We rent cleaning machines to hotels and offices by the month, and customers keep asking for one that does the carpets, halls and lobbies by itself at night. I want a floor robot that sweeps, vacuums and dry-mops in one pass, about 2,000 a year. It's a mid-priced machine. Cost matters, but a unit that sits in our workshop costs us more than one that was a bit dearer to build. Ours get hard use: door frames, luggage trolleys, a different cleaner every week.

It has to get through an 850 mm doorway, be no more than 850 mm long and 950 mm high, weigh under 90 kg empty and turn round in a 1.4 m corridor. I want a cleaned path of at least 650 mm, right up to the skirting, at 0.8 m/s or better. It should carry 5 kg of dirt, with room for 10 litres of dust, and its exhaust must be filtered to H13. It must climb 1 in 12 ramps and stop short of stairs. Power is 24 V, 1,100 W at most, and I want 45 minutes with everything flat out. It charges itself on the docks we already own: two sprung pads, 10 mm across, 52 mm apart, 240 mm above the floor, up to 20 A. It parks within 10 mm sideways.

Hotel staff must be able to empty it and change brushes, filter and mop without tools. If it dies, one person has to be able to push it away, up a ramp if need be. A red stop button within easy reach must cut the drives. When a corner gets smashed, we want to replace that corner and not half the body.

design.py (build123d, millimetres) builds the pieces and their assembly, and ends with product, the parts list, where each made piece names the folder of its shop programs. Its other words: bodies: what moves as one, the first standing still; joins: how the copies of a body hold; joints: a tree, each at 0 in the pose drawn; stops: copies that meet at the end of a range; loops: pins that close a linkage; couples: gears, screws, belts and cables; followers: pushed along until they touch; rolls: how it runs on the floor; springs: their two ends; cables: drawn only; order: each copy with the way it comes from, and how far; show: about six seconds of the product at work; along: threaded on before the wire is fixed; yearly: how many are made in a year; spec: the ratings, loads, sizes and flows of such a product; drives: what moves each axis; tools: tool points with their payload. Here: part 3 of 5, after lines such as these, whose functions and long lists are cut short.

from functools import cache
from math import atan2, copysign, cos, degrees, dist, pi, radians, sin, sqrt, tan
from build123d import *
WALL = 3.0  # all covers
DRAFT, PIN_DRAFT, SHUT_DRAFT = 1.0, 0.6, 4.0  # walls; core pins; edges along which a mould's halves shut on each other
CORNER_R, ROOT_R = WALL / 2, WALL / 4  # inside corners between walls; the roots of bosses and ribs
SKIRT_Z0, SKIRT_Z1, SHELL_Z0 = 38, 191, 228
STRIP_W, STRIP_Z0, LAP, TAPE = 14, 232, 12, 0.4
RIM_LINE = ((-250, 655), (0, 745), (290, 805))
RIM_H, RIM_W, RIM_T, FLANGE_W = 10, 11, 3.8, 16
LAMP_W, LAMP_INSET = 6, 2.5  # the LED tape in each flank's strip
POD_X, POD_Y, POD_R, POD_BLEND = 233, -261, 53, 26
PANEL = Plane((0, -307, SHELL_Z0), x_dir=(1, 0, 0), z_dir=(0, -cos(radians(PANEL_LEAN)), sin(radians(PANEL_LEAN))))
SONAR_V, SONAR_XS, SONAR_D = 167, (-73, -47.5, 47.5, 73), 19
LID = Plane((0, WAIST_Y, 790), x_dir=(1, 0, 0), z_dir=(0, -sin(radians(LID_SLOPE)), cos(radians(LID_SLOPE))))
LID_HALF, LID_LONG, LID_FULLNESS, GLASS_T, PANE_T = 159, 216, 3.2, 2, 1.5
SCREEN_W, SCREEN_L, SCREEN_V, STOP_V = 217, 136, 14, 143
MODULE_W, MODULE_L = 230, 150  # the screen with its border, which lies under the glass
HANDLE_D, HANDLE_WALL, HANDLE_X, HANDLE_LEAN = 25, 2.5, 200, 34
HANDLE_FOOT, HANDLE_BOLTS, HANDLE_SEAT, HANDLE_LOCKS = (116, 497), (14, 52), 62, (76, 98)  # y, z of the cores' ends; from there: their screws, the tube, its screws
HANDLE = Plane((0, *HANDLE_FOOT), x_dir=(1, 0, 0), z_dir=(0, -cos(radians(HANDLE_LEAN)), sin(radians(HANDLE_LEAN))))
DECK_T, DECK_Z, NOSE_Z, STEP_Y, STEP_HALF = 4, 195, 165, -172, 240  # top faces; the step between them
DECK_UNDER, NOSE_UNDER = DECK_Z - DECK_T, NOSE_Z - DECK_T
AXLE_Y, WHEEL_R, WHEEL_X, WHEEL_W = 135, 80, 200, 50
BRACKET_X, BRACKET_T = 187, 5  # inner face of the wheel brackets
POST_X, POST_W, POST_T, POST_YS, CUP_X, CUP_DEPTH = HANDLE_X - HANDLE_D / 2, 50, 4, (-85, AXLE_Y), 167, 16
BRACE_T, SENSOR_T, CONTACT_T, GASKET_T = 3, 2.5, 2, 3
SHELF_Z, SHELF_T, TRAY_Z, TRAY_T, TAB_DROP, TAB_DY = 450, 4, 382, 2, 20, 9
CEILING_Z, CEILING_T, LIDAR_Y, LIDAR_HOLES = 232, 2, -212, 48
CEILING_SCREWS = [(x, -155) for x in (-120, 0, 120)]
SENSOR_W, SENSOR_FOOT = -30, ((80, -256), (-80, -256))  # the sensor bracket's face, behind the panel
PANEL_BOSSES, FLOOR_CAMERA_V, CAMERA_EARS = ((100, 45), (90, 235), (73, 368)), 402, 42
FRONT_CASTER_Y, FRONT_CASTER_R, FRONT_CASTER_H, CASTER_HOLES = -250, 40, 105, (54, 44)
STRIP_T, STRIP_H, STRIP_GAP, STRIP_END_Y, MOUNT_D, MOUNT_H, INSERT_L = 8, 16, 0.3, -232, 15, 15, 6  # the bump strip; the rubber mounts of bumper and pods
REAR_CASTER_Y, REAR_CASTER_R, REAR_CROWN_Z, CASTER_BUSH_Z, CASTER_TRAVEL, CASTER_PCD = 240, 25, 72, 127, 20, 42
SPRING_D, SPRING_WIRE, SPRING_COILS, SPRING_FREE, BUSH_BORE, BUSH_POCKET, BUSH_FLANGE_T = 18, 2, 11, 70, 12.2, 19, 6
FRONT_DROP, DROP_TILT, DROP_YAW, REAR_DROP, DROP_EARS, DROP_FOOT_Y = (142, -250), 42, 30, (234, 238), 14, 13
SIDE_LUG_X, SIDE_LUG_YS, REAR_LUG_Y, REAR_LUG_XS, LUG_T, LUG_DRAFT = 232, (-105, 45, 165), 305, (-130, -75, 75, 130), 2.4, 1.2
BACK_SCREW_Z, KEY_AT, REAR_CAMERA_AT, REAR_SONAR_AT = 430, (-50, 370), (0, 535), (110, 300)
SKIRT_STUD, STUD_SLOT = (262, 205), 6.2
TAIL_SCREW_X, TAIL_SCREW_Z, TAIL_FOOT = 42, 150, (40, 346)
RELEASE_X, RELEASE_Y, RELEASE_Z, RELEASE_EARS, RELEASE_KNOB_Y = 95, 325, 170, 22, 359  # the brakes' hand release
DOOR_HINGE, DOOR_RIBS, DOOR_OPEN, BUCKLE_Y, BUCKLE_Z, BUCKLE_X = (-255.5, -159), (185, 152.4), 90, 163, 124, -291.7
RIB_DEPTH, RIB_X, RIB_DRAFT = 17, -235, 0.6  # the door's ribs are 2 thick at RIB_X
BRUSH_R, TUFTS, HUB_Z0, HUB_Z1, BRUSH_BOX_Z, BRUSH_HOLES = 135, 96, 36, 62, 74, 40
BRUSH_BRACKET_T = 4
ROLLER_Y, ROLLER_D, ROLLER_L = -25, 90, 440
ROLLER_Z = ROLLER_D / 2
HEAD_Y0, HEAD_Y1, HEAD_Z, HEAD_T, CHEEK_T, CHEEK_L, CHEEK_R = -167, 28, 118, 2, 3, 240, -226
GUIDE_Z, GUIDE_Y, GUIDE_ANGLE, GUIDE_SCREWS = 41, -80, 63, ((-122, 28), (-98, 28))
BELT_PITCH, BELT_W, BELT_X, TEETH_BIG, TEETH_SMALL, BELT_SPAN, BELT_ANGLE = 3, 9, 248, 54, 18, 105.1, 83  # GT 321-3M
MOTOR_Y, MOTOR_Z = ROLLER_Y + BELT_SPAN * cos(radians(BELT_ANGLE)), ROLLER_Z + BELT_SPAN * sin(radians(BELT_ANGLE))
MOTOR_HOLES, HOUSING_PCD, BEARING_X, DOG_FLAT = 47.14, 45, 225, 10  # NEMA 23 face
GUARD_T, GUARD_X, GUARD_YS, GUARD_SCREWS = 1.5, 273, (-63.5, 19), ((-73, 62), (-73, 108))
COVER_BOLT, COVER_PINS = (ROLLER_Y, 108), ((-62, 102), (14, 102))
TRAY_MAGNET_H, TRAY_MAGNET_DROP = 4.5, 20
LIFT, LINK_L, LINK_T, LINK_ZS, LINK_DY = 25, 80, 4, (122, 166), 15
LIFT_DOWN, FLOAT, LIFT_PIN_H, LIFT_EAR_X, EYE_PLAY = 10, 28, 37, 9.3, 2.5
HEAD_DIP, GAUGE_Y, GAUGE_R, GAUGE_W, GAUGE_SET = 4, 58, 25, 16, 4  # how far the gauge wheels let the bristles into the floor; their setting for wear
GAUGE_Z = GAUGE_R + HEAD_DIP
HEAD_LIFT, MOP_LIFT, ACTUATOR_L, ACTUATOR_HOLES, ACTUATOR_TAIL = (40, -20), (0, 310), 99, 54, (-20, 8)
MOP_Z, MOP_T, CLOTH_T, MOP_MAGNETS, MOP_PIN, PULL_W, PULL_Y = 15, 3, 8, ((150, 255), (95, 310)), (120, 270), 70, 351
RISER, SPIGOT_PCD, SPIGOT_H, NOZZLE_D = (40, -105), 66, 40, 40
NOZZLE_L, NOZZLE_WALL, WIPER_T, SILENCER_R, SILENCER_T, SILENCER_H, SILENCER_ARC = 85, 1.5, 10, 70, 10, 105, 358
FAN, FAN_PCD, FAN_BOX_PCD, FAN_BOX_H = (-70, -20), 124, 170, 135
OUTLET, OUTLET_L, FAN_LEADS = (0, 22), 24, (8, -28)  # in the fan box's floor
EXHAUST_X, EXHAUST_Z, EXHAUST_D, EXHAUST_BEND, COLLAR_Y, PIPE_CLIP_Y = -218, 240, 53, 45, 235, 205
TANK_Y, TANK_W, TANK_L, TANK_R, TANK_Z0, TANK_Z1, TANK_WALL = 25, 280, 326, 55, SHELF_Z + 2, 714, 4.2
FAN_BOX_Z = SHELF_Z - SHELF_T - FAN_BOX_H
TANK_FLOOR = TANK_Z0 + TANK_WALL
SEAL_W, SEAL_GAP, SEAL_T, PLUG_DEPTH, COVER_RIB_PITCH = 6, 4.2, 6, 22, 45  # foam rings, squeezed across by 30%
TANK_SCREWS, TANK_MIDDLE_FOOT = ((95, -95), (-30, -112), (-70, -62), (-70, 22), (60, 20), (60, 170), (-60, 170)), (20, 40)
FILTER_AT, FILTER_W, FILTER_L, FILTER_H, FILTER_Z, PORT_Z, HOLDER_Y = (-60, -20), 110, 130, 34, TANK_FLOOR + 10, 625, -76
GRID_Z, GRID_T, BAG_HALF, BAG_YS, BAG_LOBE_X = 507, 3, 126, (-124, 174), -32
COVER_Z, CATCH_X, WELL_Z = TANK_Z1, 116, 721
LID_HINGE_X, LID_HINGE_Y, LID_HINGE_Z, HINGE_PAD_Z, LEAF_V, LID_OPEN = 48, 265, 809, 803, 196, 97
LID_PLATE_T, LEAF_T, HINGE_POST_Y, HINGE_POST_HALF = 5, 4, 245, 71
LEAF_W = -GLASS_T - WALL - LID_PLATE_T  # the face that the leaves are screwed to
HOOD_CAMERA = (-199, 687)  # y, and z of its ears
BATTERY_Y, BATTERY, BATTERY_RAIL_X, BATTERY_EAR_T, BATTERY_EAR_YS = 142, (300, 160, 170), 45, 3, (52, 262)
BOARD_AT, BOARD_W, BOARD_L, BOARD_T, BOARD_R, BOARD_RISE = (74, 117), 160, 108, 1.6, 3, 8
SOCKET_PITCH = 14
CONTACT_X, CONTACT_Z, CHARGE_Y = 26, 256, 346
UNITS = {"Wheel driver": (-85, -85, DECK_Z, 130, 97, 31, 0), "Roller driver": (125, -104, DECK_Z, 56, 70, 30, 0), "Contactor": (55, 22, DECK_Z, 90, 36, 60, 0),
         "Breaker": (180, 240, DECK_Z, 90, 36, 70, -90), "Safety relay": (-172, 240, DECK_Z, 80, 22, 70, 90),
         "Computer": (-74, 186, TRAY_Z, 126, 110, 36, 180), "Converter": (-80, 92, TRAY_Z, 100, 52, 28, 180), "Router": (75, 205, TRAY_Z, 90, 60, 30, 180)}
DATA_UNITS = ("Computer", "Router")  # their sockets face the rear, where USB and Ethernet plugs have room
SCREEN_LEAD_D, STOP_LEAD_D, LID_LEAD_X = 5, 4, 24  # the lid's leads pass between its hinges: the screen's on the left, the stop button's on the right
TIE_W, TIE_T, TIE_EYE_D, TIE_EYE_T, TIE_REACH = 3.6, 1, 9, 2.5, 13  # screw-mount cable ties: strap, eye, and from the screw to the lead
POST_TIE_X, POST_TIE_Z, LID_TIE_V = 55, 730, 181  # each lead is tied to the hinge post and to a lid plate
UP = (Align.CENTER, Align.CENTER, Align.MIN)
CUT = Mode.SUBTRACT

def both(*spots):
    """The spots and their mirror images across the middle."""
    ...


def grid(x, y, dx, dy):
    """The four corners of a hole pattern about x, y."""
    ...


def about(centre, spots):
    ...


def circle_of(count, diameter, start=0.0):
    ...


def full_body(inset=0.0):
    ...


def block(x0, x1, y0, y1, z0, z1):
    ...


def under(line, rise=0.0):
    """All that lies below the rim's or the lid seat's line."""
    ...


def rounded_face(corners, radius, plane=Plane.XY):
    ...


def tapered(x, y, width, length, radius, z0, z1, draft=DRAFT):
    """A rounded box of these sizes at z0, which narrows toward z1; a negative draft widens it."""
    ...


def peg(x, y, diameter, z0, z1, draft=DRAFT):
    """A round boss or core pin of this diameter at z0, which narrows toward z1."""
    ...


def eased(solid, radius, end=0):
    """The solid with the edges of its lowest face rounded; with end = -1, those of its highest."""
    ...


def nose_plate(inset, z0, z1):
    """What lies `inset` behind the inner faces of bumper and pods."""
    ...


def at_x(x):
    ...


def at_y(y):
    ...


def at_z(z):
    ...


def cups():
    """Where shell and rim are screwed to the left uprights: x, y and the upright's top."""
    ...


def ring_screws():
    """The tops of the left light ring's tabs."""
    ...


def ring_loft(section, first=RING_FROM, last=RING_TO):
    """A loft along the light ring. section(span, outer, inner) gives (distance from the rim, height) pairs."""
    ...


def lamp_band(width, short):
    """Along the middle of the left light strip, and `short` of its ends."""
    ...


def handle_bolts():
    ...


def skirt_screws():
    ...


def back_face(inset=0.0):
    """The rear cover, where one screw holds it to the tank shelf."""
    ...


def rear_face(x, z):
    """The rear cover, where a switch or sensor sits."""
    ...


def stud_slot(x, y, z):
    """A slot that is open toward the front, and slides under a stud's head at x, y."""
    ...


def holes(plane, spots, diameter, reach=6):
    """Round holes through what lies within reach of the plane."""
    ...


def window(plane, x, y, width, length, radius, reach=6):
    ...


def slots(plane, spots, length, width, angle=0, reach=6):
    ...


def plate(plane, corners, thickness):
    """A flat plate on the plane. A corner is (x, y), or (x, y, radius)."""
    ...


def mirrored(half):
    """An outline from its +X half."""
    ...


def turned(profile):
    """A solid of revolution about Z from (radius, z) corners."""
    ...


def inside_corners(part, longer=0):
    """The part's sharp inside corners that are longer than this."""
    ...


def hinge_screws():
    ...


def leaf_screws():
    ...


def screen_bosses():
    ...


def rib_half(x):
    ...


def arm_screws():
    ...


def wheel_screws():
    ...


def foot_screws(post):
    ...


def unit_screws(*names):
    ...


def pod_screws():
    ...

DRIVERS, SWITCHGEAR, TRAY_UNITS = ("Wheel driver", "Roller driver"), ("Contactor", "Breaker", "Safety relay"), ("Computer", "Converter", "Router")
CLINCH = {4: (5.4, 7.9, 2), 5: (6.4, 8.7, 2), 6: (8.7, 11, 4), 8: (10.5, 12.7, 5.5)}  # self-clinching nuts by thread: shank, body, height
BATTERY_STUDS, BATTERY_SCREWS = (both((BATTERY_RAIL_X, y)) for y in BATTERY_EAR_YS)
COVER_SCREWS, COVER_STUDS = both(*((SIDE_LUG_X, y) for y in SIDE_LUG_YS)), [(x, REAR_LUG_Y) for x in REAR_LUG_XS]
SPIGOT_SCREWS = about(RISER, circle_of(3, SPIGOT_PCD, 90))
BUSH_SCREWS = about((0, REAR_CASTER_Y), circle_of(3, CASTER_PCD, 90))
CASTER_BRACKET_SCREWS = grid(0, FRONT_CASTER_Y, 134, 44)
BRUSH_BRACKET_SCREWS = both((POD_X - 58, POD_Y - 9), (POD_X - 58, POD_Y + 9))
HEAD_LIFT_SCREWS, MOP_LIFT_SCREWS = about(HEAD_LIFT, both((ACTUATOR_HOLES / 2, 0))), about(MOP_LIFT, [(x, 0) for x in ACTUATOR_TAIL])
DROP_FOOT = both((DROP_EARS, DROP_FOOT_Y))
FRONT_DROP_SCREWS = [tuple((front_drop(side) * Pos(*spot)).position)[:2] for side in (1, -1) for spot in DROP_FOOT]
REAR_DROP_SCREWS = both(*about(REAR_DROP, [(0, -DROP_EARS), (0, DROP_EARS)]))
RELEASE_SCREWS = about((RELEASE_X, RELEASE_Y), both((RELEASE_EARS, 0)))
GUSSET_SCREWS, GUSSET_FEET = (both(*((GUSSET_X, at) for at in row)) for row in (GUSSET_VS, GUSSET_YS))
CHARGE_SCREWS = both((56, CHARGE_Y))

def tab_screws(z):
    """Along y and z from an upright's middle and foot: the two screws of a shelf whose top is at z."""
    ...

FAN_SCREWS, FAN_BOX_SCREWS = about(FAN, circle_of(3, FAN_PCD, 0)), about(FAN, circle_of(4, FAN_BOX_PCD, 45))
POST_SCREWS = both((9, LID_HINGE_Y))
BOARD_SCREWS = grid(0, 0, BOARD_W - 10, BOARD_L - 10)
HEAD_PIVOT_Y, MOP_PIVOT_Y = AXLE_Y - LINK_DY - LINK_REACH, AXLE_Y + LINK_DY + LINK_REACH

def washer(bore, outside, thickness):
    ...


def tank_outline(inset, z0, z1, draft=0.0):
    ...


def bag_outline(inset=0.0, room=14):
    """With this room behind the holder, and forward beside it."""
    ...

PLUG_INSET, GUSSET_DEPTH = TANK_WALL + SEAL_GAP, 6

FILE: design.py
def make_tank_cover():
    """Lands on the tank's edge. Its ribs carry the suction, and their ends prop the tank's walls."""
    top, low = COVER_Z + WALL, COVER_Z - PLUG_DEPTH
    with BuildPart() as cover:
        add(tank_outline(-0.5, COVER_Z, top, DRAFT))
        add(tank_outline(PLUG_INSET, COVER_Z + 1, low, DRAFT))
        add(tank_outline(PLUG_INSET + 2.5, COVER_Z, low - 1, -DRAFT), mode=CUT)
        fillet(inside_corners(cover), CORNER_R)
        for inset, bottom in ((PLUG_INSET + 1.5, low + 1), (TANK_WALL + 0.4, COVER_Z - GUSSET_DEPTH)):
            add([tapered(0, TANK_Y + (k - 2.5) * COVER_RIB_PITCH, TANK_W, 2.2, 0.6, COVER_Z + 0.5, bottom, 0.6) & tank_outline(inset, COVER_Z + 1, low, 0.6) for k in range(6)])
            add([tapered(x, TANK_Y, 2.2, TANK_L, 0.6, COVER_Z + 0.5, bottom, 0.6) & tank_outline(inset, COVER_Z + 1, low, 0.6) for x in (-COVER_RIB_PITCH, COVER_RIB_PITCH)])
        add(tapered(0, TANK_Y - 60, 80, 3, 1, top - 1, top + 16))  # grip
        fillet(inside_corners(cover).filter_by_position(Axis.Z, top - 0.1, top + 0.1), CORNER_R)
        for x in (CATCH_X, -CATCH_X):
            add(peg(x, TANK_Y, 9, COVER_Z - 12, COVER_Z + 1, -0.5))
            add(peg(x, TANK_Y, 3.5, top + 1, COVER_Z - 10, PIN_DRAFT), mode=CUT)
    return cover.part


def make_catch():
    with BuildPart() as catch:
        add(plate(Plane.XY, [(-30, -11, 5), (29, -11, 5), (29, 11, 5), (-30, 11, 5)], BRACE_T))
        holes(Plane.XY, [(0, 0)], 4.5)
    return catch.part


def make_buckle_cam():
    """Swings in behind the rear skirt's edge."""
    with BuildPart() as cam:
        add(tapered(12.5, 0, 41, 16, 5, 0, SENSOR_T, 0))
        window(Plane.XY, 0, 0, 6.2, 6.2, 0)
    return cam.part


def make_bag_holder():
    """About the port: a shallow tray that takes the bag's collar."""
    with BuildPart() as holder:
        add(eased(tapered(0, 0, 130, 104, 8, 0, 12, -2), CORNER_R + 2.5))
        add(eased(tapered(0, 0, 125, 99, 5.5, 2.5, 13, -2), CORNER_R), mode=CUT)
        holes(Plane.XY, [(0, 0)], 44.2)
    return holder.part


def fan_cup(inset, top=0.0):
    return eased(peg(0, 0, 150 - 2 * inset, top, inset - FAN_BOX_H), CORNER_R + 2.5 - inset)


def make_fan_box():
    """Hangs from z = 0; the air leaves by the spigot under its floor, for a 50 mm hose."""
    with BuildPart() as box:
        add([fan_cup(0), peg(*OUTLET, 50.3, -FAN_BOX_H, -FAN_BOX_H - OUTLET_L, PIN_DRAFT), *(peg(x, y, 26, 0, -4, 2) for x, y in circle_of(4, FAN_BOX_PCD - 12, 45))])
        fillet(inside_corners(box, 10), CORNER_R)
        add([fan_cup(2.5, 1), peg(*OUTLET, 45.4, 5 - FAN_BOX_H, -FAN_BOX_H - OUTLET_L, PIN_DRAFT)], mode=CUT)
        holes(Plane.XY, circle_of(4, FAN_BOX_PCD, 45), 4.5, reach=5)
        holes(at_z(-FAN_BOX_H), [FAN_LEADS], 9, reach=4)
    return box.part


def make_silencer():
    """A strip of foam, curled to line the fan box."""
    with BuildPart() as sleeve:
        with BuildSketch(Plane.XZ):
            with Locations((SILENCER_R, 0)):
                Rectangle(SILENCER_T, SILENCER_H, align=(Align.MAX, Align.MIN))
        revolve(axis=Axis.Z, revolution_arc=SILENCER_ARC)
    return sleeve.part


def make_motion_board():
    with BuildPart() as board:
        add(tapered(0, 0, BOARD_W, BOARD_L, BOARD_R, 0, BOARD_T, 0))
        holes(Plane.XY, BOARD_SCREWS, 3.2)
    return board.part


def hexagon(across_flats, z0, z1):
    return plate(at_z(z0), circle_of(6, across_flats / cos(radians(30))), z1 - z0)


def rod(diameter, z0, z1, x=0.0, y=0.0):
    return peg(x, y, diameter, z0, z1, 0)


@cache
def make_screw(kind):
    """Socket cap, button head, set and thread-forming screws, by their standard's name."""
    standard, size = kind.split()
    d, length = (float(v) for v in size.lstrip("M").split("x"))
    r, tip = d / 2, min(0.12 * d, 0.6)
    shank, key = [(0, -length), (r - tip, -length), (r, tip - length), (r, 0)], {3: 2.5, 4: 3, 5: 4, 6: 5, 8: 6}.get(d, 2)
    if standard == "ISO4762":
        rim = {3: 2.75, 4: 3.5, 5: 4.25, 6: 5, 8: 6.5}[d]
        return turned([*shank, (rim, 0), (rim, 0.9 * d), (0.9 * rim, d), (0, d)]) - hexagon(key, 0.45 * d, d + 1)
    if standard == "ISO7380":
        rim = {3: 2.85, 4: 3.8, 5: 4.75, 6: 5.25}[d]
        return turned([*shank, (rim, 0), (rim, 0.08 * d), (0.9 * rim, 0.22 * d), (0.42 * rim, 0.55 * d), (0, 0.55 * d)]) - hexagon(0.6 * d, 0.15 * d, d)
    if standard == "ISO4026":
        return turned([*shank, (0, 0)]) - hexagon(d / 2, -2, 1)
    body = turned([(0, -length), (0.1 * d, -length), (r, 0.8 * d - length), (r, 0), (0.95 * d, 0), (0.95 * d, 0.48 * d), (0.62 * d, 0.83 * d), (0, 0.83 * d)])
    return body.cut(block(-0.4 * d, 0.4 * d, -0.4, 0.4, 0.4 * d, d), block(-0.4, 0.4, -0.4 * d, 0.4 * d, 0.4 * d, d))


def washer_screw(d, length, across, thickness):
    """From the washer's face."""
    with BuildPart() as screw:
        add([make_screw(f"ISO7380 M{d}x{length}").moved(Pos(0, 0, thickness)), rod(across, 0, thickness)])
    return screw.part


def shoulder_screw(length):
    """Shoulder 8, thread M6 x 11 and head 13 x 5.5 as in ISO 7379, from the step between thread and shoulder."""
    return turned([(0, -11), (2.5, -11), (3, -10.5), (3, 0), (3.98, 0), (3.98, length), (6.5, length), (6.5, length + 5.5), (0, length + 5.5)]) - hexagon(4, length + 2.2, length + 6)


def thumb_screw(thread, length):
    return turned([(0, -length), (thread / 2, -length), (thread / 2, 0), (thread, 0), (thread, 7), (2 * thread, 8), (2 * thread, 12), (0, 12)])


def make_flat_thumb_screw():
    """DIN 653 M4 x 10."""
    return turned([(0, -10), (1.6, -10), (2, -9.6), (2, 0), (8, 0), (8, 3.1), (7.6, 3.5), (0, 3.5)])


def make_rubber_mount():
    """An M4 hole below, an M4 stud above."""
    return turned([(0, 5), (2, 5), (2, 0), (MOUNT_D / 2, 0), (MOUNT_D / 2, MOUNT_H), (2, MOUNT_H), (2, MOUNT_H + INSERT_L), (0, MOUNT_H + INSERT_L)])


def make_insert():
    return turned([(2, 0), (2.5, 0), (2.5, -INSERT_L), (2, -INSERT_L)])


def make_stud():
    """A flat shoulder screw, DIN 923 M4 x 3, from the step between thread and shoulder."""
    return turned([(0, -5), (1.6, -5), (2, -4.6), (2, 0), (2.75, 0), (2.75, 3.15), (4.25, 3.15), (4.25, 5.55), (0, 5.55)]) - block(-5, 5, -0.5, 0.5, 4.35, 6)


def nut(d, across_flats, high):
    return hexagon(across_flats, 0, high) - rod(d, -1, high + 1)


def make_lock_nut():
    return nut(3, 5.5, 2.4) + (rod(5.1, 2.4, 4) - rod(3, 0, 4))


def make_weld_nut():
    return block(-5, 5, -5, 5, 0, 5) - rod(6, -1, 6)


def make_link_bush():
    return turned([(4.02, 0.1), (7.5, 0.1), (7.5, 1.1), (5.01, 1.1), (5.01, 5.9), (4.02, 5.9)])


def spring_pin(diameter, length):
    """ISO 8752, as it sits in its hole; free, it is 0.3 to 0.5 thicker."""
    r = diameter / 2 + 0.02
    return turned([(0.6 * r, 0), (r - 0.3, 0), (r, 0.5), (r, length - 0.5), (r - 0.3, length), (0.6 * r, length)])


def make_hub_stator():
    """Along the axle, from the wheel bracket's outer face."""
    start = WHEEL_X - BRACKET_X - BRACKET_T
    with BuildPart() as stator:
        add(turned([(3.5, -20), (7.5, -20), (8, -19.5), (8, 0), (14, 0), (14, 5), (10, 5), (10, start + 11), (56, start + 11), (56, start + 39), (7.5, start + 39),
                    (7.5, start + 46), (0, start + 46), (0, 10), (3.5, 10)]))
        add([block(x, x + 5, -10, 10, -21, 0) for x in (6.5, -11.5)], mode=CUT)
    return stator.part


def make_hub_wheel():
    start = WHEEL_X - BRACKET_X - BRACKET_T
    with BuildPart() as wheel:
        add(turned([(r, start + z) for r, z in ((10.05, 0), (24, 0), (30, 3), (64, 3), (64, WHEEL_W - 3), (30, WHEEL_W - 3), (24, WHEEL_W), (0, WHEEL_W), (0, 46.1), (7.55, 46.1),
                                                (7.55, 39.1), (16, 39.1), (16, 43), (56.6, 43), (56.6, 7), (21, 7), (21, 10.9), (10.05, 10.9))]))
    return wheel.part


def make_tyre():
    with BuildPart() as tyre:
        add(washer(128, 2 * WHEEL_R, WHEEL_W).moved(Pos(0, 0, WHEEL_X - BRACKET_X - BRACKET_T)))
        fillet(tyre.edges().filter_by(GeomType.CIRCLE).sort_by(SortBy.RADIUS)[-2:], 8)
    return tyre.part


def caster_fork(radius, crown, trail):
    """Swivels about Z; its wheel trails toward +Y."""
    wide = 0.3 * radius + 1
    with BuildPart() as fork:
        add(rod(radius + 8, crown - 9, crown))
        for x in (wide, -wide - 3):
            add(plate(at_x(x), [(-0.35 * radius, crown - 5), (trail - 7, radius - 9, 5), (trail + 9, radius - 7, 5), (trail + 6, radius + 16), (0.35 * radius, crown - 5)], 3))
        add(Solid.make_cylinder(4, 2 * wide + 10, Plane((-wide - 5, trail, radius), z_dir=(1, 0, 0))))
    return fork.part


def caster_wheel(radius):
    with BuildPart() as wheel:
        Cylinder(radius, 0.6 * radius + 1.6)
        fillet(wheel.edges().filter_by(GeomType.CIRCLE), 0.15 * radius)
        Hole(4.05)
    return wheel.part


def make_gauge_stud():
    """From the link ear's inner face."""
    end = -GAUGE_W - 1.1
    return turned([(0, end - 2), (7, end - 2), (7, end), (5, end), (5, -0.9), (7, -0.9), (7, 0), (4, 0), (4, 9.4), (3.4, 10), (0, 10)]) - hexagon(5, end - 3, end + 2)


def make_gauge_wheel():
    with BuildPart() as wheel:
        with Locations((0, 0, -GAUGE_W - 1)):
            Cylinder(GAUGE_R, GAUGE_W, align=UP)
        fillet(wheel.edges().filter_by(GeomType.CIRCLE), 3)
        Hole(5.05)
    return wheel.part


def make_caster_plate():
    with BuildPart() as top:
        add([tapered(0, 0, 72, 60, 6, FRONT_CASTER_H - 3, FRONT_CASTER_H, 0), rod(46, FRONT_CASTER_H - 10, FRONT_CASTER_H - 3)])
        holes(at_z(FRONT_CASTER_H), grid(0, 0, *CASTER_HOLES), 6.6, reach=4)
    return top.part


def make_caster_stem():
    return turned([(0, REAR_CROWN_Z - 6), (15, REAR_CROWN_Z - 6), (15, REAR_CROWN_Z), (6, REAR_CROWN_Z), (6, DECK_Z - 0.05), (4.5, DECK_Z - 0.05), (4.5, DECK_Z + 1.1), (6, DECK_Z + 1.1),
                   (6, DECK_Z + 3.5), (5.5, DECK_Z + 4), (0, DECK_Z + 4)])


def make_clip(groove, outside, thickness):
    """DIN 6799."""
    return washer(groove, outside, thickness) - plate(at_z(-1), [(0, -0.42 * groove), (12, -0.61 * groove), (12, 0.61 * groove), (0, 0.42 * groove)], 3)


def make_brush_motor():
    """About the brush's axis, at its true height."""
    z = BRUSH_BOX_Z
    with BuildPart() as motor:
        add([tapered(0, 0, 54, 54, 5, z, z + 30, 0), rod(18, z - 5, z), rod(40, z + 30, z + 76), block(-8, 8, 19, 26, z + 56, z + 68)])
        add([rod(8.1, z - 6, z + 12), *(rod(4, z - 1, z + 9, x, y) for x, y in grid(0, 0, BRUSH_HOLES, BRUSH_HOLES))], mode=CUT)
    return motor.part


def make_brush_shaft():
    return rod(8, 49, BRUSH_BOX_Z + 11.9) - Solid.make_cylinder(1.5, 20, Plane((-10, 0, HUB_Z1 - 4.5), z_dir=(1, 0, 0)))


def clinch_nut(d):
    (shank, body, high), deep = CLINCH[d], 0.9 if d < 8 else 2.2
    return turned([(d / 2, -deep), (shank / 2, -deep), (shank / 2, 0), (body / 2, 0), (body / 2, high), (d / 2, high)])


def make_tray_magnet():
    """A pot magnet with an M3 stud."""
    return turned([(0, -7), (1.5, -7), (1.5, 0), (5, 0), (5, TRAY_MAGNET_H), (0, TRAY_MAGNET_H)])


def make_roller():
    """Along Z, the notched end up; a bead keeps the bearing in the other. Each twisted row of nylon is one strip."""
    half, core = ROLLER_L / 2, 20
    with BuildPart() as roller:
        add(turned([(0, -half + 12), (12, -half + 12), (12, -half + 7), (13.96, -half + 7), (13.96, -half - 1), (13.65, -half - 1.3), (14.2, -half - 2.5), (core + 3, -half - 2.5),
                    (core + 3, -half + 8), (core, -half + 8), (core, half - 8), (core + 3, half - 8), (core + 3, half), (0, half)]))
        row = rounded_face([(core - 1, -2), (ROLLER_D / 2 - 0.3, -4), (ROLLER_D / 2 - 0.3, 4), (core - 1, 2)], 0, at_z(-half + 10))
        row = Solid.extrude_linear_with_rotation(row, (0, 0, 0), (0, 0, ROLLER_L - 20), 180)
        add([row.rotate(Axis.Z, 90 * k) for k in range(4)])
        add(rod(24.3, half - 12, half + 1) & block(-20, 20, -DOG_FLAT / 2 - 0.15, DOG_FLAT / 2 + 0.15, 0, 300), mode=CUT)
    return roller.part


def make_roller_motor():
    """Its face at z = 0."""
    with BuildPart() as motor:
        add([tapered(0, 0, 57, 57, 5, -10, 0, 0), rod(56, -108, -10), rod(38.1, 0, 1.6), block(-10, 10, 20, 32, -104, -88)])
        add([rod(8.1, -30, 2), *(rod(5, -11, 1, x, y) for x, y in grid(0, 0, MOTOR_HOLES, MOTOR_HOLES))], mode=CUT)
    return motor.part


def make_roller_motor_shaft():
    return rod(8, -29.9, 28) - block(-5, 5, 3.5, 5, 18, 29)


def pulley_radius(teeth):
    return teeth * BELT_PITCH / 2 / pi - 0.38


def pulley(teeth, bore, hub, flanges):
    """GT 3M, from the belt's inner edge, with a set screw in its hub."""
    r = pulley_radius(teeth)
    with BuildPart() as wheel:
        add(rod(2 * r, -1, BELT_W + 1))
        holes(Plane.XY, circle_of(teeth, 2 * r - 0.5), 1.8, reach=12)
        add([rod(hub, BELT_W + 1, BELT_W + 11), *([rod(2 * r + 6, z, z + 1) for z in (-2, BELT_W + 1)] if flanges else [rod(16.5, BEARING_X + 16 - BELT_X, -1)])])
        add([rod(bore, -10, 30), Solid.make_cylinder(2, 30, Plane((0, 0, BELT_W + 6.5), z_dir=(0, 1, 0)))], mode=CUT)
    return wheel.part


def make_belt():
    """Its back, about the roller's axis; the teeth are left off."""
    with BuildPart() as belt:
        for grow, mode in ((1.3, Mode.ADD), (0.02, CUT)):
            big, small = pulley_radius(TEETH_BIG) + grow, pulley_radius(TEETH_SMALL) + grow
            s = (big - small) / BELT_SPAN
            c = sqrt(1 - s * s)
            a, b, d, e = (big * s, big * c), (big * s, -big * c), (BELT_SPAN + small * s, -small * c), (BELT_SPAN + small * s, small * c)
            loop = Wire([Edge.make_three_point_arc(a, (-big, 0), b), Edge.make_line(b, d), Edge.make_three_point_arc(d, (BELT_SPAN + small, 0), e), Edge.make_line(e, a)])
            extrude(Face(loop), BELT_W, dir=(0, 0, 1), mode=mode)
    return belt.part


def make_actuator():
    """Stands on its flange at z = 0, or hangs by two screws in the back of its gearbox."""
    gearbox = ACTUATOR_L - 20
    with BuildPart() as case:
        add([tapered(0, 0, 68, 40, 6, 0, 5, 0), rod(23.8, -4, 0), rod(32, 5, gearbox), rod(28, 15, gearbox, 0, -29), tapered(0, -14, 34, 62, 15, gearbox, ACTUATOR_L, 0)])
        add([rod(14.1, -5, gearbox - 4), *(rod(4.5, -1, 6, x) for x, y in both((ACTUATOR_HOLES / 2, 0))), *(rod(4, ACTUATOR_L - 8, ACTUATOR_L + 1, 0, y) for y in ACTUATOR_TAIL)], mode=CUT)
    return case.part


def make_actuator_rod():
    """About its pin. The eye is oblong, since the links swing the pin to and fro by 3.2 mm."""
    with BuildPart() as ram:
        add([rod(14, 0, 88), plate(at_x(-7), mirrored([(9, -8, 5), (9, 8, 2)]), 14)])
        slots(Plane.YZ, [(0, 0)], 6 + 2 * EYE_PLAY, 6.1, reach=10)
    return ram.part


def make_clevis_pin():
    """6 x 27 with a groove, from the middle between the lift ears."""
    end = LIFT_EAR_X + LINK_T / 2 + 0.3
    return turned([(0, -end - 2), (5, -end - 2), (5, -end), (3, -end), (3, end), (2.5, end), (2.5, end + 0.75), (3, end + 0.75), (3, end + 3.2), (2.4, end + 3.8), (0, end + 3.8)])


def make_fan():
    """Hangs from z = 0; the air enters above, and leaves by the ports below."""
    with BuildPart() as fan:
        add([turned([(20, -2), (52, -2), (55, -6), (55, -42), (38, -52), (38, -108), (0, -108), (0, -40), (4.05, -40), (4.05, -30), (51, -30), (51, -8), (20, -8)]),
             *(rod(16, -6, -2, x, y) for x, y in circle_of(3, FAN_PCD - 4)), *(rod(9, -2, 0, x, y) for x, y in circle_of(3, FAN_PCD))])
        holes(Plane.XY, circle_of(3, FAN_PCD), 4.5, reach=7)
        holes(at_z(-42), circle_of(10, 91), 10, reach=13)
    return fan.part


def make_impeller():
    with BuildPart() as impeller:
        add(turned([(0, -39.9), (4, -39.9), (4, -28.5), (45, -28.5), (45, -27), (7, -27), (5, -14), (0, -14)]))
        add([block(18, 44, 6, 7.2, -27, -11).rotate(Axis.Z, 40 * k) for k in range(9)])
    return impeller.part


def make_hose():
    with BuildPart() as hose:
        length = SHELF_Z - SHELF_T - DECK_Z - 24
        ribs = [p for z in range(30, length - 30, 10) for p in ((26.5, z), (28.5, z + 2.5), (26.5, z + 5))]
        add(turned([(25, 0), (26.5, 0), *ribs, (26.5, length), (25, length)]))
    return hose.part


def make_exhaust_hose():
    """From the fan box, past the battery, into the rear cover's collar. Its corrugations are left off."""
    (x, y), = about(FAN, [OUTLET])
    with BuildPart() as hose:
        with BuildLine() as path:
            FilletPolyline((x, y, FAN_BOX_Z - 3), (x, y, EXHAUST_Z), (EXHAUST_X, y, EXHAUST_Z), (EXHAUST_X, COLLAR_Y + 12, EXHAUST_Z), radius=EXHAUST_BEND)
        with BuildSketch(Plane((x, y, FAN_BOX_Z - 3))):
            Circle(EXHAUST_D / 2)
            Circle(25, mode=CUT)
        sweep(path=path.line)
    return hose.part


def make_pipe_clip():
    """Stands on z = 0, and springs round the hose."""
    high, r = EXHAUST_Z - DECK_Z, EXHAUST_D / 2
    with BuildPart() as clip:
        add([block(-10, 10, -8, 8, 0, high - r), Solid.make_cylinder(r + 2.5, 16, Plane((0, -8, high), z_dir=(0, 1, 0)))])
        holes(Plane.XZ, [(0, high)], EXHAUST_D, reach=9)
        add([block(-r + 4, r - 4, -9, 9, high, 2 * high), rod(4.5, -1, 4), rod(9, 4, high)], mode=CUT)
    return clip.part


def make_hose_clip():
    return washer(53, 54.6, 9) + block(26.8, 35, -9, 9, 0, 9)


def make_inlet_pipe():
    """A 40 mm bend with a long tail, from the tank's floor to the bag."""
    high, bend = PORT_Z - TANK_FLOOR, 25
    with BuildPart() as pipe:
        with BuildLine(Plane.YZ) as path:
            FilletPolyline((0, 0), (0, high), (56, high), radius=bend)
        with BuildSketch():
            Circle(22)
            Circle(20, mode=CUT)
        sweep(path=path.line)
    return pipe.part


def make_filter():
    with BuildPart() as cassette:
        add(tapered(0, 0, FILTER_W, FILTER_L, 3, 0, FILTER_H, 0))
        add([block(-FILTER_W / 2 + 6, FILTER_W / 2 - 6, y - 2, y + 2, *((-1, FILTER_H - 2) if k % 2 else (2, FILTER_H + 1))) for k, y in enumerate(range(-55, 56, 5))], mode=CUT)
    return cassette.part


def make_bag():
    z0, z1, face = GRID_Z + GRID_T, COVER_Z - PLUG_DEPTH - 1, HOLDER_Y + 14
    with BuildPart() as bag:
        add(plate(at_z(z0), bag_outline(), z1 - z0))
        add(block(RISER[0] - 45, RISER[0] + 45, face - 2, face + 1, PORT_Z - 45, PORT_Z + 45))  # collar
        add(plate(at_z(z0 + 1), bag_outline(1), z1 - z0 - 2), mode=CUT)
        holes(at_y(face), [(RISER[0], PORT_Z)], 42.8)
    return bag.part


def make_battery():
    """On two rails, whose front ends slide under studs. Its sockets face the rear."""
    front, rear = (y - BATTERY_Y for y in BATTERY_EAR_YS)
    with BuildPart() as pack:
        add([tapered(0, 0, *BATTERY[:2], 8, 6, BATTERY[2], 0), block(60, 120, BATTERY[1] / 2, BATTERY[1] / 2 + 14, 130, 150)])
        for x in (-BATTERY_RAIL_X, BATTERY_RAIL_X):
            add([tapered(x, (front + rear) / 2, 30, rear - front + 16, 5, 0, BATTERY_EAR_T, 0), tapered(x, 0, 30, BATTERY[1] - 10, 5, 0, 7, 0)])
        holes(Plane.XY, about((0, -BATTERY_Y), BATTERY_SCREWS), 6.6)
        add([stud_slot(x, y - BATTERY_Y, 0) for x, y in BATTERY_STUDS], mode=CUT)
    return pack.part


def unit_sockets(name):
    """The mouths of a box's sockets, in its own frame."""
    length, width, high = UNITS[name][3:6]
    return [Plane((x, -width / 2 - 4, high - 9), x_dir=(1, 0, 0), z_dir=(0, -1, 0)) if name in DATA_UNITS else Plane((x, 7.5 - width / 2, high + 4))
            for x in range(10 - length // 2, length // 2 - 9, SOCKET_PITCH)]


def make_unit(name):
    """A box with two ears, cooling fins and a row of keyed sockets."""
    length, width, high = UNITS[name][3:6]
    with BuildPart() as unit:
        add([tapered(0, 0, length, width, 3, 0, high, 0), tapered(0, 0, length + 24, 18, 4, 0, 2, 0)])
        holes(Plane.XY, both((length / 2 + 6, 0)), 4.5)
        add([block(x - 1.5, x + 1.5, -width / 2 + 16, width / 2 + 1, high - 4, high + 1) for x in range(-length // 2 + 8, length // 2 - 6, 7)], mode=CUT)
        add([block(-6, 6, -5.5, 5.5, -4, 0).moved(mouth.location) for mouth in unit_sockets(name)])
    return unit.part


def make_charge_block():
    with BuildPart() as insulator:
        high = CONTACT_Z - DECK_Z
        add([plate(at_x(-46), [(-16, 0), (8, 0), (8, 30), (18, 30), (18, high, 2.5), (-28, high), (-28, 30), (-16, 30)], 92), tapered(0, 0, 122, 16, 4, 0, 4, 0)])
        holes(Plane.XY, about((0, -CHARGE_Y), CHARGE_SCREWS), 4.5)
        holes(at_z(high), both((CONTACT_X, 0), (CONTACT_X, -19)), 5, reach=10)
    return insulator.part


def make_lidar():
    """Its flange at z = 0, the scanning head below."""
    with BuildPart() as lidar:
        add([tapered(0, 0, 60, 54, 6, 0, 48, 0), turned([(0, -35), (19, -35), (23, -3), (23, 0), (0, 0)]), block(-10, 10, 27, 35, 25, 40)])
        holes(Plane.XY, grid(0, 0, LIDAR_HOLES, LIDAR_HOLES - 8), 3, reach=9)
    return lidar.part


def make_front_camera():
    """Hangs by its ears from z = 0."""
    with BuildPart() as camera:
        add([block(-36, 36, -11, 11, -11, 9), tapered(0, 0, 2 * CAMERA_EARS + 9, 10, 3, -3, 0, 0)])
        holes(Plane.XY, both((CAMERA_EARS, 0)), 3.4)
        holes(at_y(-11), [(x, 0) for x in (-25, 0, 25)], 10, reach=1)
    return camera.part

def make_floor_camera():
    """Stands on the sensor bracket. The middle of its bevel lies right behind the slit in the scoop's roof, and sees down to the bumper."""
    with BuildPart() as camera:
        add([plate(at_x(-34), [(-18, 0), (10, 0), (10, 22.5), (-8, 22.5), (-18, 12.5)], 68), tapered(0, 0, 2 * CAMERA_EARS + 10, 12, 3, 0, 6, 0)])
        holes(Plane.XY, both((CAMERA_EARS, 0)), 3, reach=7)
    return camera.part


def make_sonar():
    with BuildPart() as sonar:
        add(turned([(0, -14), (SONAR_D / 2 - 0.1, -14), (SONAR_D / 2 - 0.1, 0.1), (11.3, 0.1), (11, 1.6), (9, 2.6), (0, 2.6)]))
    return sonar.part


def make_rear_camera():
    """From the cover's outer face; it reads the dock's markers."""
    return turned([(0, -34), (11, -34), (11, 0.1), (14, 0.1), (13, 2.5), (6, 2.5), (5, 1.5), (0, 1.5)])


def make_front_drop_sensor():
    """Stands on z = 0; its face looks ahead and down, through a window in the lidar shelf."""
    dy, dz = 8 * sin(radians(DROP_TILT)), 8 * cos(radians(DROP_TILT))
    with BuildPart() as sensor:
        add([plate(at_x(-10), [(dy, 0), (20, 0), (20, 22), (-dy, 22), (-dy, 10 + dz), (dy, 10 - dz)], 20), tapered(0, DROP_FOOT_Y, 2 * DROP_EARS + 8, 12, 3, 0, 7, 0)])
        holes(Plane.XY, DROP_FOOT, 3, reach=8)
    return sensor.part


def make_drop_sensor():
    with BuildPart() as sensor:
        add([block(-9, 9, -8, 8, -18, 0), tapered(0, 0, 10, 2 * DROP_EARS + 8, 3, -4, 0, 0)])
        holes(Plane.XY, [(0, -DROP_EARS), (0, DROP_EARS)], 3.4)
    return sensor.part


def make_bump_strip():
    """A pressure edge round the deck's nose, from pod to pod. Bumper and pods give on their rubber mounts, and squeeze it."""
    low, back = NOSE_Z - (STRIP_H + DECK_T) / 2, STRIP_T + STRIP_GAP
    with BuildPart() as strip:
        add(nose_plate(STRIP_GAP, low, low + STRIP_H) - nose_plate(back, low - 1, low + STRIP_H + 1))
        add(nose_plate(back - 1, NOSE_Z, NOSE_Z + 2) - nose_plate(back + 5, low, NOSE_Z + 3))  # the lip by which it is bonded
        add(block(-400, 400, STRIP_END_Y, 400, 0, 300), mode=CUT)
    return strip.part


def make_brake_release():
    """Hangs from the deck, about its knob's axis. A quarter turn pulls the two brakes' cables, and opens its switch."""
    top = DECK_UNDER - RELEASE_Z
    with BuildPart() as case:
        add([block(-15, 15, -25, 15, -12, top), tapered(0, 0, 2 * RELEASE_EARS + 10, 12, 3, top - 4, top, 0)])
        holes(at_z(top), both((RELEASE_EARS, 0)), 4.5)
        holes(at_y(15), [(0, 0)], 8.1, reach=20)
    return case.part


def make_brake_knob():
    """Along its axis, from the middle of the case."""
    face = RELEASE_KNOB_Y - RELEASE_Y
    with BuildPart() as knob:
        add([turned([(0, -4.9), (4, -4.9), (4, 15.1), (6, 15.1), (6, face), (12, face), (12, face + 5), (0, face + 5)]), tapered(0, 0, 23, 5, 2, face + 5, face + 13, 0)])
    return knob.part


def make_screen():
    """From the face of the lid's glass, whose window frames its active area."""
    with BuildPart() as screen:
        add([tapered(0, 0, MODULE_W, MODULE_L, 2, -15, -GLASS_T - 0.1, 0), tapered(0, 0, MODULE_W + 29, MODULE_L - 40, 4, -17, -15, 0), block(-60, 60, -30, 45, -25, -17)])
        holes(at_z(-16), about((0, -SCREEN_V), screen_bosses()), 3.4)
    return screen.part


def make_stop_body():
    """With the glossy collar that the head sinks into."""
    with BuildPart() as body:
        add(turned([(0, -48), (11, -48), (11, 0), (20.5, 0), (20.5, 8), (15.2, 8), (15.2, 4), (8.05, 4), (8.05, -14), (0, -14)]))
        fillet(body.edges().group_by(Axis.Z)[-1].sort_by(SortBy.RADIUS)[-1], 2.5)
    return body.part


def make_stop_head():
    with BuildPart() as head:
        add(turned([(0, -10), (8, -10), (8, 8), (15, 8), (15, 19), (20, 20), (20, 27), (0, 27)]))
        fillet(head.edges().group_by(Axis.Z)[-1], 4)
    return head.part


def make_key_switch():
    """From the cover's outer face, without its key."""
    return turned([(0, -34), (11, -34), (11, 0.1), (14, 0.1), (13, 2.5), (0, 2.5)]) - block(-1, 1, -4, 4, -8, 3)


def make_stop_contacts():
    return nut(22, 28, 6) + (block(-19, 19, -14, 14, -45, 0) - rod(22.2, -43.2, 1))


def make_hinge_foot():
    """About the lid's axis."""
    foot = HINGE_PAD_Z - LID_HINGE_Z
    with BuildPart() as hinge:
        add([tapered(0, 0, 44, 13, 2, foot, foot + 2, 0), *(plate(at_x(x), [(-5, foot), (5, foot), (5, 7, 1), (2, 7), (-5, 4, 3)], 4) for x in (7.1, -11.1))])
        holes(Plane.YZ, [(0, 0)], 4.1, reach=12)
        holes(at_z(foot), both((16, 0)), 4.5)
        add(block(-7.1, 7.1, -7, 7, foot + 1, 5), mode=CUT)
        add(block(-8, 8, 2, 4, 4.3, 7))  # stops the leaf upright
    return hinge.part


def make_hinge_leaf():
    """About the lid's axis, in the lid's frame."""
    axis = LID.to_local_coords(Vector(0, LID_HINGE_Y, LID_HINGE_Z))
    v, w = LEAF_V - axis.Y, LEAF_W - axis.Z
    with BuildPart() as hinge:
        add([plate(at_x(-7), [(0, 2), (v + 14, 2), (v + 12, w), (v, w), (v, w - LEAF_T), (v + 20, w - LEAF_T), (-12, -2), (0, -2)], 14), tapered(0, v, 34, 18, 3, w - LEAF_T, w, 0),
             Solid.make_cylinder(4, 14, at_x(-7)), Solid.make_cylinder(2, 22, at_x(-11))])
        holes(at_z(w), [(x, v) for x in (-11, 11)], 4.5, reach=5)
    return hinge.part


def make_buckle_body():
    """A quarter-turn latch, from the door's outer face."""
    return turned([(5.05, -11.9), (11, -11.9), (11, 0), (14, 0), (13, 3), (5.05, 3)])


def make_buckle_knob():
    with BuildPart() as knob:
        add([rod(10, -12, 3.1), tapered(0, 0, 26, 7, 3, 3.1, 10, 0), block(-3, 3, -3, 3, -14.3, -12)])
        add(rod(4, -15, -5), mode=CUT)
    return knob.part


def make_door_stop():
    return turned([(0, 4), (2, 4), (2, 0), (7, 0), (7, -9), (0, -9)])


def make_grommet():
    return turned([(10, 2), (16, 2), (16, 0), (13, 0), (13, -DECK_T), (14, -DECK_T), (12.5, -DECK_T - 3), (10, -DECK_T - 3)])


def tie_height(lead_d):
    """From a cable tie's flat side to the middle of its lead."""
    return TIE_T + lead_d / 2


def make_cable_tie(lead_d):
    """About its screw, flat side on z = 0; drawn tight round a lead that runs along Y, and cut off."""
    high = tie_height(lead_d)
    with BuildPart() as tie:  # without its ratchet head
        with BuildSketch(Plane.XZ):
            Rectangle(TIE_REACH, TIE_EYE_T, align=(Align.MAX, Align.MIN))
            with Locations((-TIE_REACH, high)):
                Circle(high)
                Circle(lead_d / 2, mode=CUT)
        extrude(amount=TIE_W / 2, both=True)
        Cylinder(TIE_EYE_D / 2, TIE_EYE_T, align=UP)
        holes(Plane.XY, [(0, 0)], 4.5)
    return tie.part


@cache
def make_flank_lamp():
    """LED tape along the whole of the left light strip."""
    return (lamp_band(LAMP_W, 4) & full_body(LAMP_INSET)) - full_body(WALL + 2 * TAPE - 0.05)


def make_ring_lamp():
    """LED tape under the light ring."""
    return ring_loft(lambda span, a, b: [(5, a - 8), (5, a - 3.4), (11.5, a - 3.7 + 2 * (b - a) / span), (11.5, a - 8)], -62, 42) - under(RIM_LINE, RIM_T + 0.05)


# ================================================================ places
FLIP = Rot(180, 0, 0)
SIDES = (1, -1)  # left, right


def on(plane, spots, flip=False):
    """Places on a plane, their Z along its normal, or against it."""
    return [plane.location * Pos(x, y) * (FLIP if flip else Location()) for x, y in spots]


def along_x(side, x, y, z, x_dir=(0, 1, 0)):
    """A place whose Z points outward on that side."""
    return Plane((side * x, y, z), x_dir=x_dir, z_dir=(side, 0, 0)).location


def turn_round(side, x, y, z):
    """A piece of the left side, turned half round for the right."""
    return Pos(side * x, y, z) * Rot(0, 0, 90 - 90 * side)


def outer_faces(x, spots):
    return [along_x(side, x, y, z) for side in SIDES for y, z in spots]


def link_ends(mop):
    """The four links of a lift: side, (y, z) on the wheel bracket, (y, z) on what they carry."""
    return [(side, (AXLE_Y + (LINK_DY if mop else -LINK_DY), z), (MOP_PIVOT_Y if mop else HEAD_PIVOT_Y, z - LIFT / 2)) for side in SIDES for z in LINK_ZS]


LINKS = link_ends(False) + link_ends(True)
LINK_X = BRACKET_X - 1.1 - LINK_T / 2
PIVOTS = [along_x(side, BRACKET_X, *end) * FLIP for side, *ends in LINKS for end in ends]
WHEELS = [along_x(side, BRACKET_X + BRACKET_T, AXLE_Y, WHEEL_R) for side in SIDES]
BRUSHES = [turn_round(side, POD_X, POD_Y, 0) for side in SIDES]
ROLLER = along_x(1, 0, ROLLER_Y, ROLLER_Z)
MOTOR = along_x(1, 0, MOTOR_Y, MOTOR_Z)
BEARINGS = [ROLLER * Pos(0, 0, x) for x in (BEARING_X, BEARING_X + 8, -ROLLER_L / 2 - 1)]
PULLEYS = [axis * Pos(0, 0, BELT_X) for axis in (ROLLER, MOTOR)]
LIFTS = ((*HEAD_LIFT, HEAD_Z), (*MOP_LIFT, MOP_Z))  # the feet of the lift ears
ACTUATORS = [Pos(*HEAD_LIFT, DECK_Z), Pos(*MOP_LIFT, DECK_UNDER - ACTUATOR_L) * Rot(0, 0, -90)]
GAUGES = [along_x(side, BRACKET_X, GAUGE_Y, GAUGE_Z) for side in SIDES]
RELEASE = Pos(RELEASE_X, RELEASE_Y, RELEASE_Z)
KEY_FACE, REAR_CAMERA_FACE = rear_face(*KEY_AT), rear_face(*REAR_CAMERA_AT)
BUCKLE = Plane((BUCKLE_X, BUCKLE_Y, BUCKLE_Z), x_dir=(0, 1, 0), z_dir=(-1, 0, 0)).location
STOP = LID.location * Pos(0, STOP_V, 0)
POST_TIES = [at_y(HINGE_POST_Y - POST_T / 2).location * turn_round(side, POST_TIE_X - TIE_REACH, POST_TIE_Z, 0) * Rot(0, 0, 180) for side in SIDES]
LID_TIES = [LID.location * turn_round(side, LID_LEAD_X + TIE_REACH, LID_TIE_V, LEAF_W - TIE_EYE_T) for side in SIDES]
CONTACTS = both((CONTACT_X, CHARGE_Y))
FRONT_TRAIL, REAR_TRAIL = 28, 18
SENSOR_BACK = PANEL.offset(SENSOR_W - SENSOR_T)
CATCH_Z = COVER_Z + WALL
CATCH_SEATS = on(at_z(CATCH_Z + BRACE_T), both((CATCH_X, TANK_Y)))
DOOR_ARM = Pos(*DOOR_HINGE, DOOR_RIBS[0] + rib_half(DOOR_HINGE[0])) * Rot(0, RIB_DRAFT, 0)
STUDS = on(at_z(DECK_Z), BATTERY_STUDS + COVER_STUDS) + on(at_z(DECK_UNDER), both(SKIRT_STUD), True)
TRAY_TAB_SCREWS = [(POST_YS[1] + dy, z + DECK_Z) for dy, z in tab_screws(TRAY_Z)]

SCREW_KINDS = {"Screw M8x16": "ISO4762 M8x16", "Screw M8x20": "ISO4762 M8x20", "Screw M6x12": "ISO7380 M6x12", "Screw M6x16": "ISO7380 M6x16", "Screw M6x20": "ISO4762 M6x20",
               "Screw M5x10": "ISO7380 M5x10", "Screw M4x8": "ISO7380 M4x8", "Screw M4x12": "ISO7380 M4x12", "Screw M4x10": "ISO7380 M4x10", "Screw M3x8": "ISO4762 M3x8",
               "Screw M4x6": "ISO7380 M4x6", "Set screw M4x10": "ISO4026 M4x10", "Set screw M4x6": "ISO4026 M4x6",
               "Tapping screw 4.2": "TAPPING 4.2x16", "Tapping screw 2.9": "TAPPING 2.9x9.5"}
# Button screws with a captive washer, for plastics and where the tip must stay inside the deck: thread, length, the washer's diameter and thickness.
WASHER_SCREWS = {"Sealing screw M4x12": (4, 12, 9, 0.8), "Washer screw M4x8": (4, 8, 9, 0.8), "Washer screw M6x16": (6, 16, 12, 1.6)}
# What each set of screws holds: its kind, and the places of the heads. Machine screws have a dry locking patch on the thread.
SCREWS = {
    "wheel brackets": ("Screw M8x16", on(at_z(DECK_Z), wheel_screws())),
    "front uprights": ("Screw M8x16", on(at_z(DECK_Z + POST_T), foot_screws(0))),
    "rear uprights": ("Screw M8x20", on(at_z(DECK_Z + POST_T), foot_screws(1))),
    "battery": ("Screw M6x12", on(at_z(DECK_Z + BATTERY_EAR_T), BATTERY_SCREWS)),
    "caster bracket": ("Screw M6x12", on(at_z(NOSE_UNDER - DECK_T), CASTER_BRACKET_SCREWS, True)),
    "front caster": ("Screw M6x16", on(at_z(FRONT_CASTER_H - 3), grid(0, FRONT_CASTER_Y, *CASTER_HOLES), True)),
    "rim": ("Washer screw M6x16", [Pos(x, y, z + 2 * WALL) for x, y, z in both(*cups())]),
    "handle cores": ("Screw M6x20", [place * FLIP for place in outer_faces(POST_X - POST_T, handle_bolts())]),
    "handle": ("Screw M6x16", on(HANDLE.offset(-HANDLE_D / 2), both(*((HANDLE_X, v) for v in HANDLE_LOCKS)), True)),
    "head actuator": ("Screw M4x10", on(at_z(DECK_Z + 5), HEAD_LIFT_SCREWS)),
    "mop actuator": ("Screw M4x10", on(at_z(DECK_Z), MOP_LIFT_SCREWS)),
    "caster bush": ("Screw M4x10", on(at_z(DECK_UNDER - BUSH_FLANGE_T), BUSH_SCREWS, True)),
    "brush brackets": ("Screw M4x8", on(at_z(NOSE_UNDER - BRUSH_BRACKET_T), BRUSH_BRACKET_SCREWS, True)),
    "shelf": ("Screw M4x8", outer_faces(POST_X, [(y + dy, z + DECK_Z) for y in POST_YS for dy, z in tab_screws(SHELF_Z)])),
    "electronics tray": ("Screw M5x10", outer_faces(POST_X, TRAY_TAB_SCREWS)),
    "tank": ("Sealing screw M4x12", on(at_z(TANK_FLOOR), TANK_SCREWS)),
    "door arm": ("Washer screw M4x8", [DOOR_ARM * Pos(x - DOOR_HINGE[0], y - DOOR_HINGE[1], -2 * rib_half(x - 4)) * FLIP for x, y in arm_screws()]),
    "roller motor": ("Screw M5x10", on(at_x(CHEEK_L + CHEEK_T), grid(MOTOR_Y, MOTOR_Z, MOTOR_HOLES, MOTOR_HOLES))),
    "rear cover": ("Screw M4x8", [back_face().location]),
    "tail bracket": ("Washer screw M4x8", on(at_z(DECK_UNDER - DECK_T), both(TAIL_FOOT), True)),
    "brake release": ("Washer screw M4x8", on(at_z(DECK_UNDER - 4), RELEASE_SCREWS, True)),
    "pipe clip": ("Screw M4x8", [Pos(EXHAUST_X, PIPE_CLIP_Y, DECK_Z + 4)]),
    "gussets": ("Screw M4x8", on(SENSOR_BACK.offset(-SENSOR_T), GUSSET_SCREWS, True)),
    "gusset feet": ("Screw M4x8", on(at_z(SHELF_Z + SENSOR_T), GUSSET_FEET)),
    "hinge post": ("Screw M4x8", on(at_z(SHELF_Z + POST_T), POST_SCREWS)),
    "contacts": ("Screw M5x10", on(at_z(CONTACT_Z + 2), [(x, y + dy) for x, y in CONTACTS for dy in (0, -19)])),
    "side covers": ("Screw M4x8", on(at_z(DECK_Z + LUG_T + 0.06), COVER_SCREWS)),
    "drivers": ("Screw M4x8", on(at_z(DECK_Z + 2), unit_screws(*DRIVERS))),
    "switchgear": ("Screw M4x8", on(at_z(DECK_Z + 2), unit_screws(*SWITCHGEAR))),
    "tray units": ("Screw M4x8", on(at_z(TRAY_Z + 2), unit_screws(*TRAY_UNITS))),
    "lidar shelf": ("Screw M4x8", on(at_z(DECK_Z + CEILING_T), CEILING_SCREWS)),
    "skirt": ("Screw M4x8", on(at_z(SKIRT_Z1 - WALL), skirt_screws(), True)),
    "sensor bracket": ("Screw M4x8", on(at_z(CEILING_Z - CEILING_T), SENSOR_FOOT, True)),
    "guide plate": ("Screw M4x8", on(at_x(CHEEK_L + CHEEK_T), GUIDE_SCREWS) + on(at_x(CHEEK_R - CHEEK_T), GUIDE_SCREWS, True)),
    "belt guard": ("Screw M4x8", on(at_x(CHEEK_L + CHEEK_T + GUARD_T), GUARD_SCREWS)),
    "buckle cam": ("Screw M4x8", [BUCKLE * Pos(0, 0, -14.5) * FLIP]),
    "upper spigot": ("Screw M4x8", on(at_z(SHELF_Z - SHELF_T - 4), SPIGOT_SCREWS, True)),
    "fan box": ("Screw M4x8", on(at_z(SHELF_Z - SHELF_T - 4), FAN_BOX_SCREWS, True)),
    "lower spigot": ("Screw M4x8", on(at_z(DECK_Z + 4), SPIGOT_SCREWS)),
    "fan": ("Screw M4x10", on(at_z(SHELF_Z - SHELF_T - 6), FAN_SCREWS, True)),
    "brush motors": ("Screw M4x10", on(at_z(BRUSH_BOX_Z - BRUSH_BRACKET_T), both(*grid(POD_X, POD_Y, BRUSH_HOLES, BRUSH_HOLES)), True)),
    "charge block": ("Washer screw M4x8", on(at_z(DECK_Z + 4), CHARGE_SCREWS)),
    "bearing housing": ("Screw M4x12", on(at_x(CHEEK_L + CHEEK_T), about((ROLLER_Y, ROLLER_Z), circle_of(3, HOUSING_PCD, 90)))),
    "lidar": ("Screw M3x8", on(at_z(CEILING_Z - CEILING_T), grid(0, LIDAR_Y, LIDAR_HOLES, LIDAR_HOLES - 8), True)),
    "floor camera": ("Screw M3x8", on(SENSOR_BACK, both((CAMERA_EARS, FLOOR_CAMERA_V)), True)),
    "front drop sensors": ("Screw M3x8", on(at_z(CEILING_Z - CEILING_T), FRONT_DROP_SCREWS, True)),
    "drop sensors": ("Screw M3x8", on(at_z(DECK_UNDER - 4), REAR_DROP_SCREWS, True)),
    "board": ("Screw M3x8", on(at_z(TRAY_Z - TRAY_T + BOARD_RISE + BOARD_T), about(BOARD_AT, BOARD_SCREWS))),
    "big pulley": ("Set screw M4x10", [PULLEYS[0] * Pos(0, 15, BELT_W + 6.5) * Rot(-90, 0, 0)]),
    "small pulley": ("Set screw M4x6", [PULLEYS[1] * Pos(0, 9.5, BELT_W + 6.5) * Rot(-90, 0, 0)]),
    "bumper and pods": ("Screw M4x8", on(at_z(NOSE_UNDER), pod_screws(), True)),
    "front panel": ("Tapping screw 4.2", on(SENSOR_BACK, both(*PANEL_BOSSES), True)),
    "catches": ("Tapping screw 4.2", [seat * Pos(0, 0, 0.6) for seat in CATCH_SEATS]),
    "hinge feet": ("Screw M4x10", on(at_z(HINGE_PAD_Z + 2), hinge_screws())),
    "hinge leaves": ("Screw M4x8", on(LID.offset(LEAF_W - LEAF_T), leaf_screws(), True)),
    "post ties": ("Screw M4x6", [tie * Pos(0, 0, TIE_EYE_T) for tie in POST_TIES]),
    "lid ties": ("Screw M4x6", [tie * FLIP for tie in LID_TIES]),
    "screen": ("Tapping screw 2.9", on(LID.offset(-17), screen_bosses(), True)),
    "ring lights": ("Tapping screw 2.9", [Pos(*spot) for spot in both(*ring_screws())]),
    "front camera": ("Tapping screw 2.9", on(at_z(HOOD_CAMERA[1] - 3), both((CAMERA_EARS, HOOD_CAMERA[0])), True)),
}
# Self-clinching nuts, in sheet that is too thin to tap: the copy that carries them, their thread, their places.
CLINCHES = [
    ("Deck-1", 8, on(at_z(DECK_UNDER), foot_screws(0), True)),
    ("Deck-1", 6, on(at_z(DECK_UNDER), BATTERY_SCREWS, True) + on(at_z(NOSE_Z), CASTER_BRACKET_SCREWS)),
    *((f"Wheel bracket-{k + 1}", 8, on(at_z(DECK_UNDER - BRACKET_T), (wheel_screws() + foot_screws(1))[k::2], True)) for k in (0, 1)),
    *((f"{('Front', 'Rear')[k // 2]} upright-{k % 2 + 1}", 6, on(at_z(z - POST_T), [(x, y)], True)) for k, (x, y, z) in enumerate(both(*cups()))),
    ("Electronics tray-1", 4, on(at_z(TRAY_Z - TRAY_T), unit_screws(*TRAY_UNITS), True)),
    ("Electronics tray-1", 5, [face * FLIP for face in outer_faces(POST_X - POST_T - TRAY_T, TRAY_TAB_SCREWS)]),
    ("Sensor bracket-1", 4, on(at_z(CEILING_Z + SENSOR_T), SENSOR_FOOT) + on(PANEL.offset(SENSOR_W), GUSSET_SCREWS)),
    ("Guide plate-1", 4, on(at_x(CHEEK_L - HEAD_T), GUIDE_SCREWS, True) + on(at_x(CHEEK_R + HEAD_T), GUIDE_SCREWS)),
    ("Drive cheek-1", 4, on(at_x(CHEEK_L), GUARD_SCREWS, True)),
    ("Service cheek-1", 6, on(at_x(CHEEK_R), [COVER_BOLT])),
]


def copies(places, shape):
    return [place * shape for place in places]


def screw_copies(piece):
    screw = washer_screw(*WASHER_SCREWS[piece]) if piece in WASHER_SCREWS else make_screw(SCREW_KINDS[piece])
    return copies([place for kind, places in SCREWS.values() if kind == piece for place in places], screw)


def clinch_copies(thread):
    return copies([place for _, d, places in CLINCHES if d == thread for place in places], clinch_nut(thread))
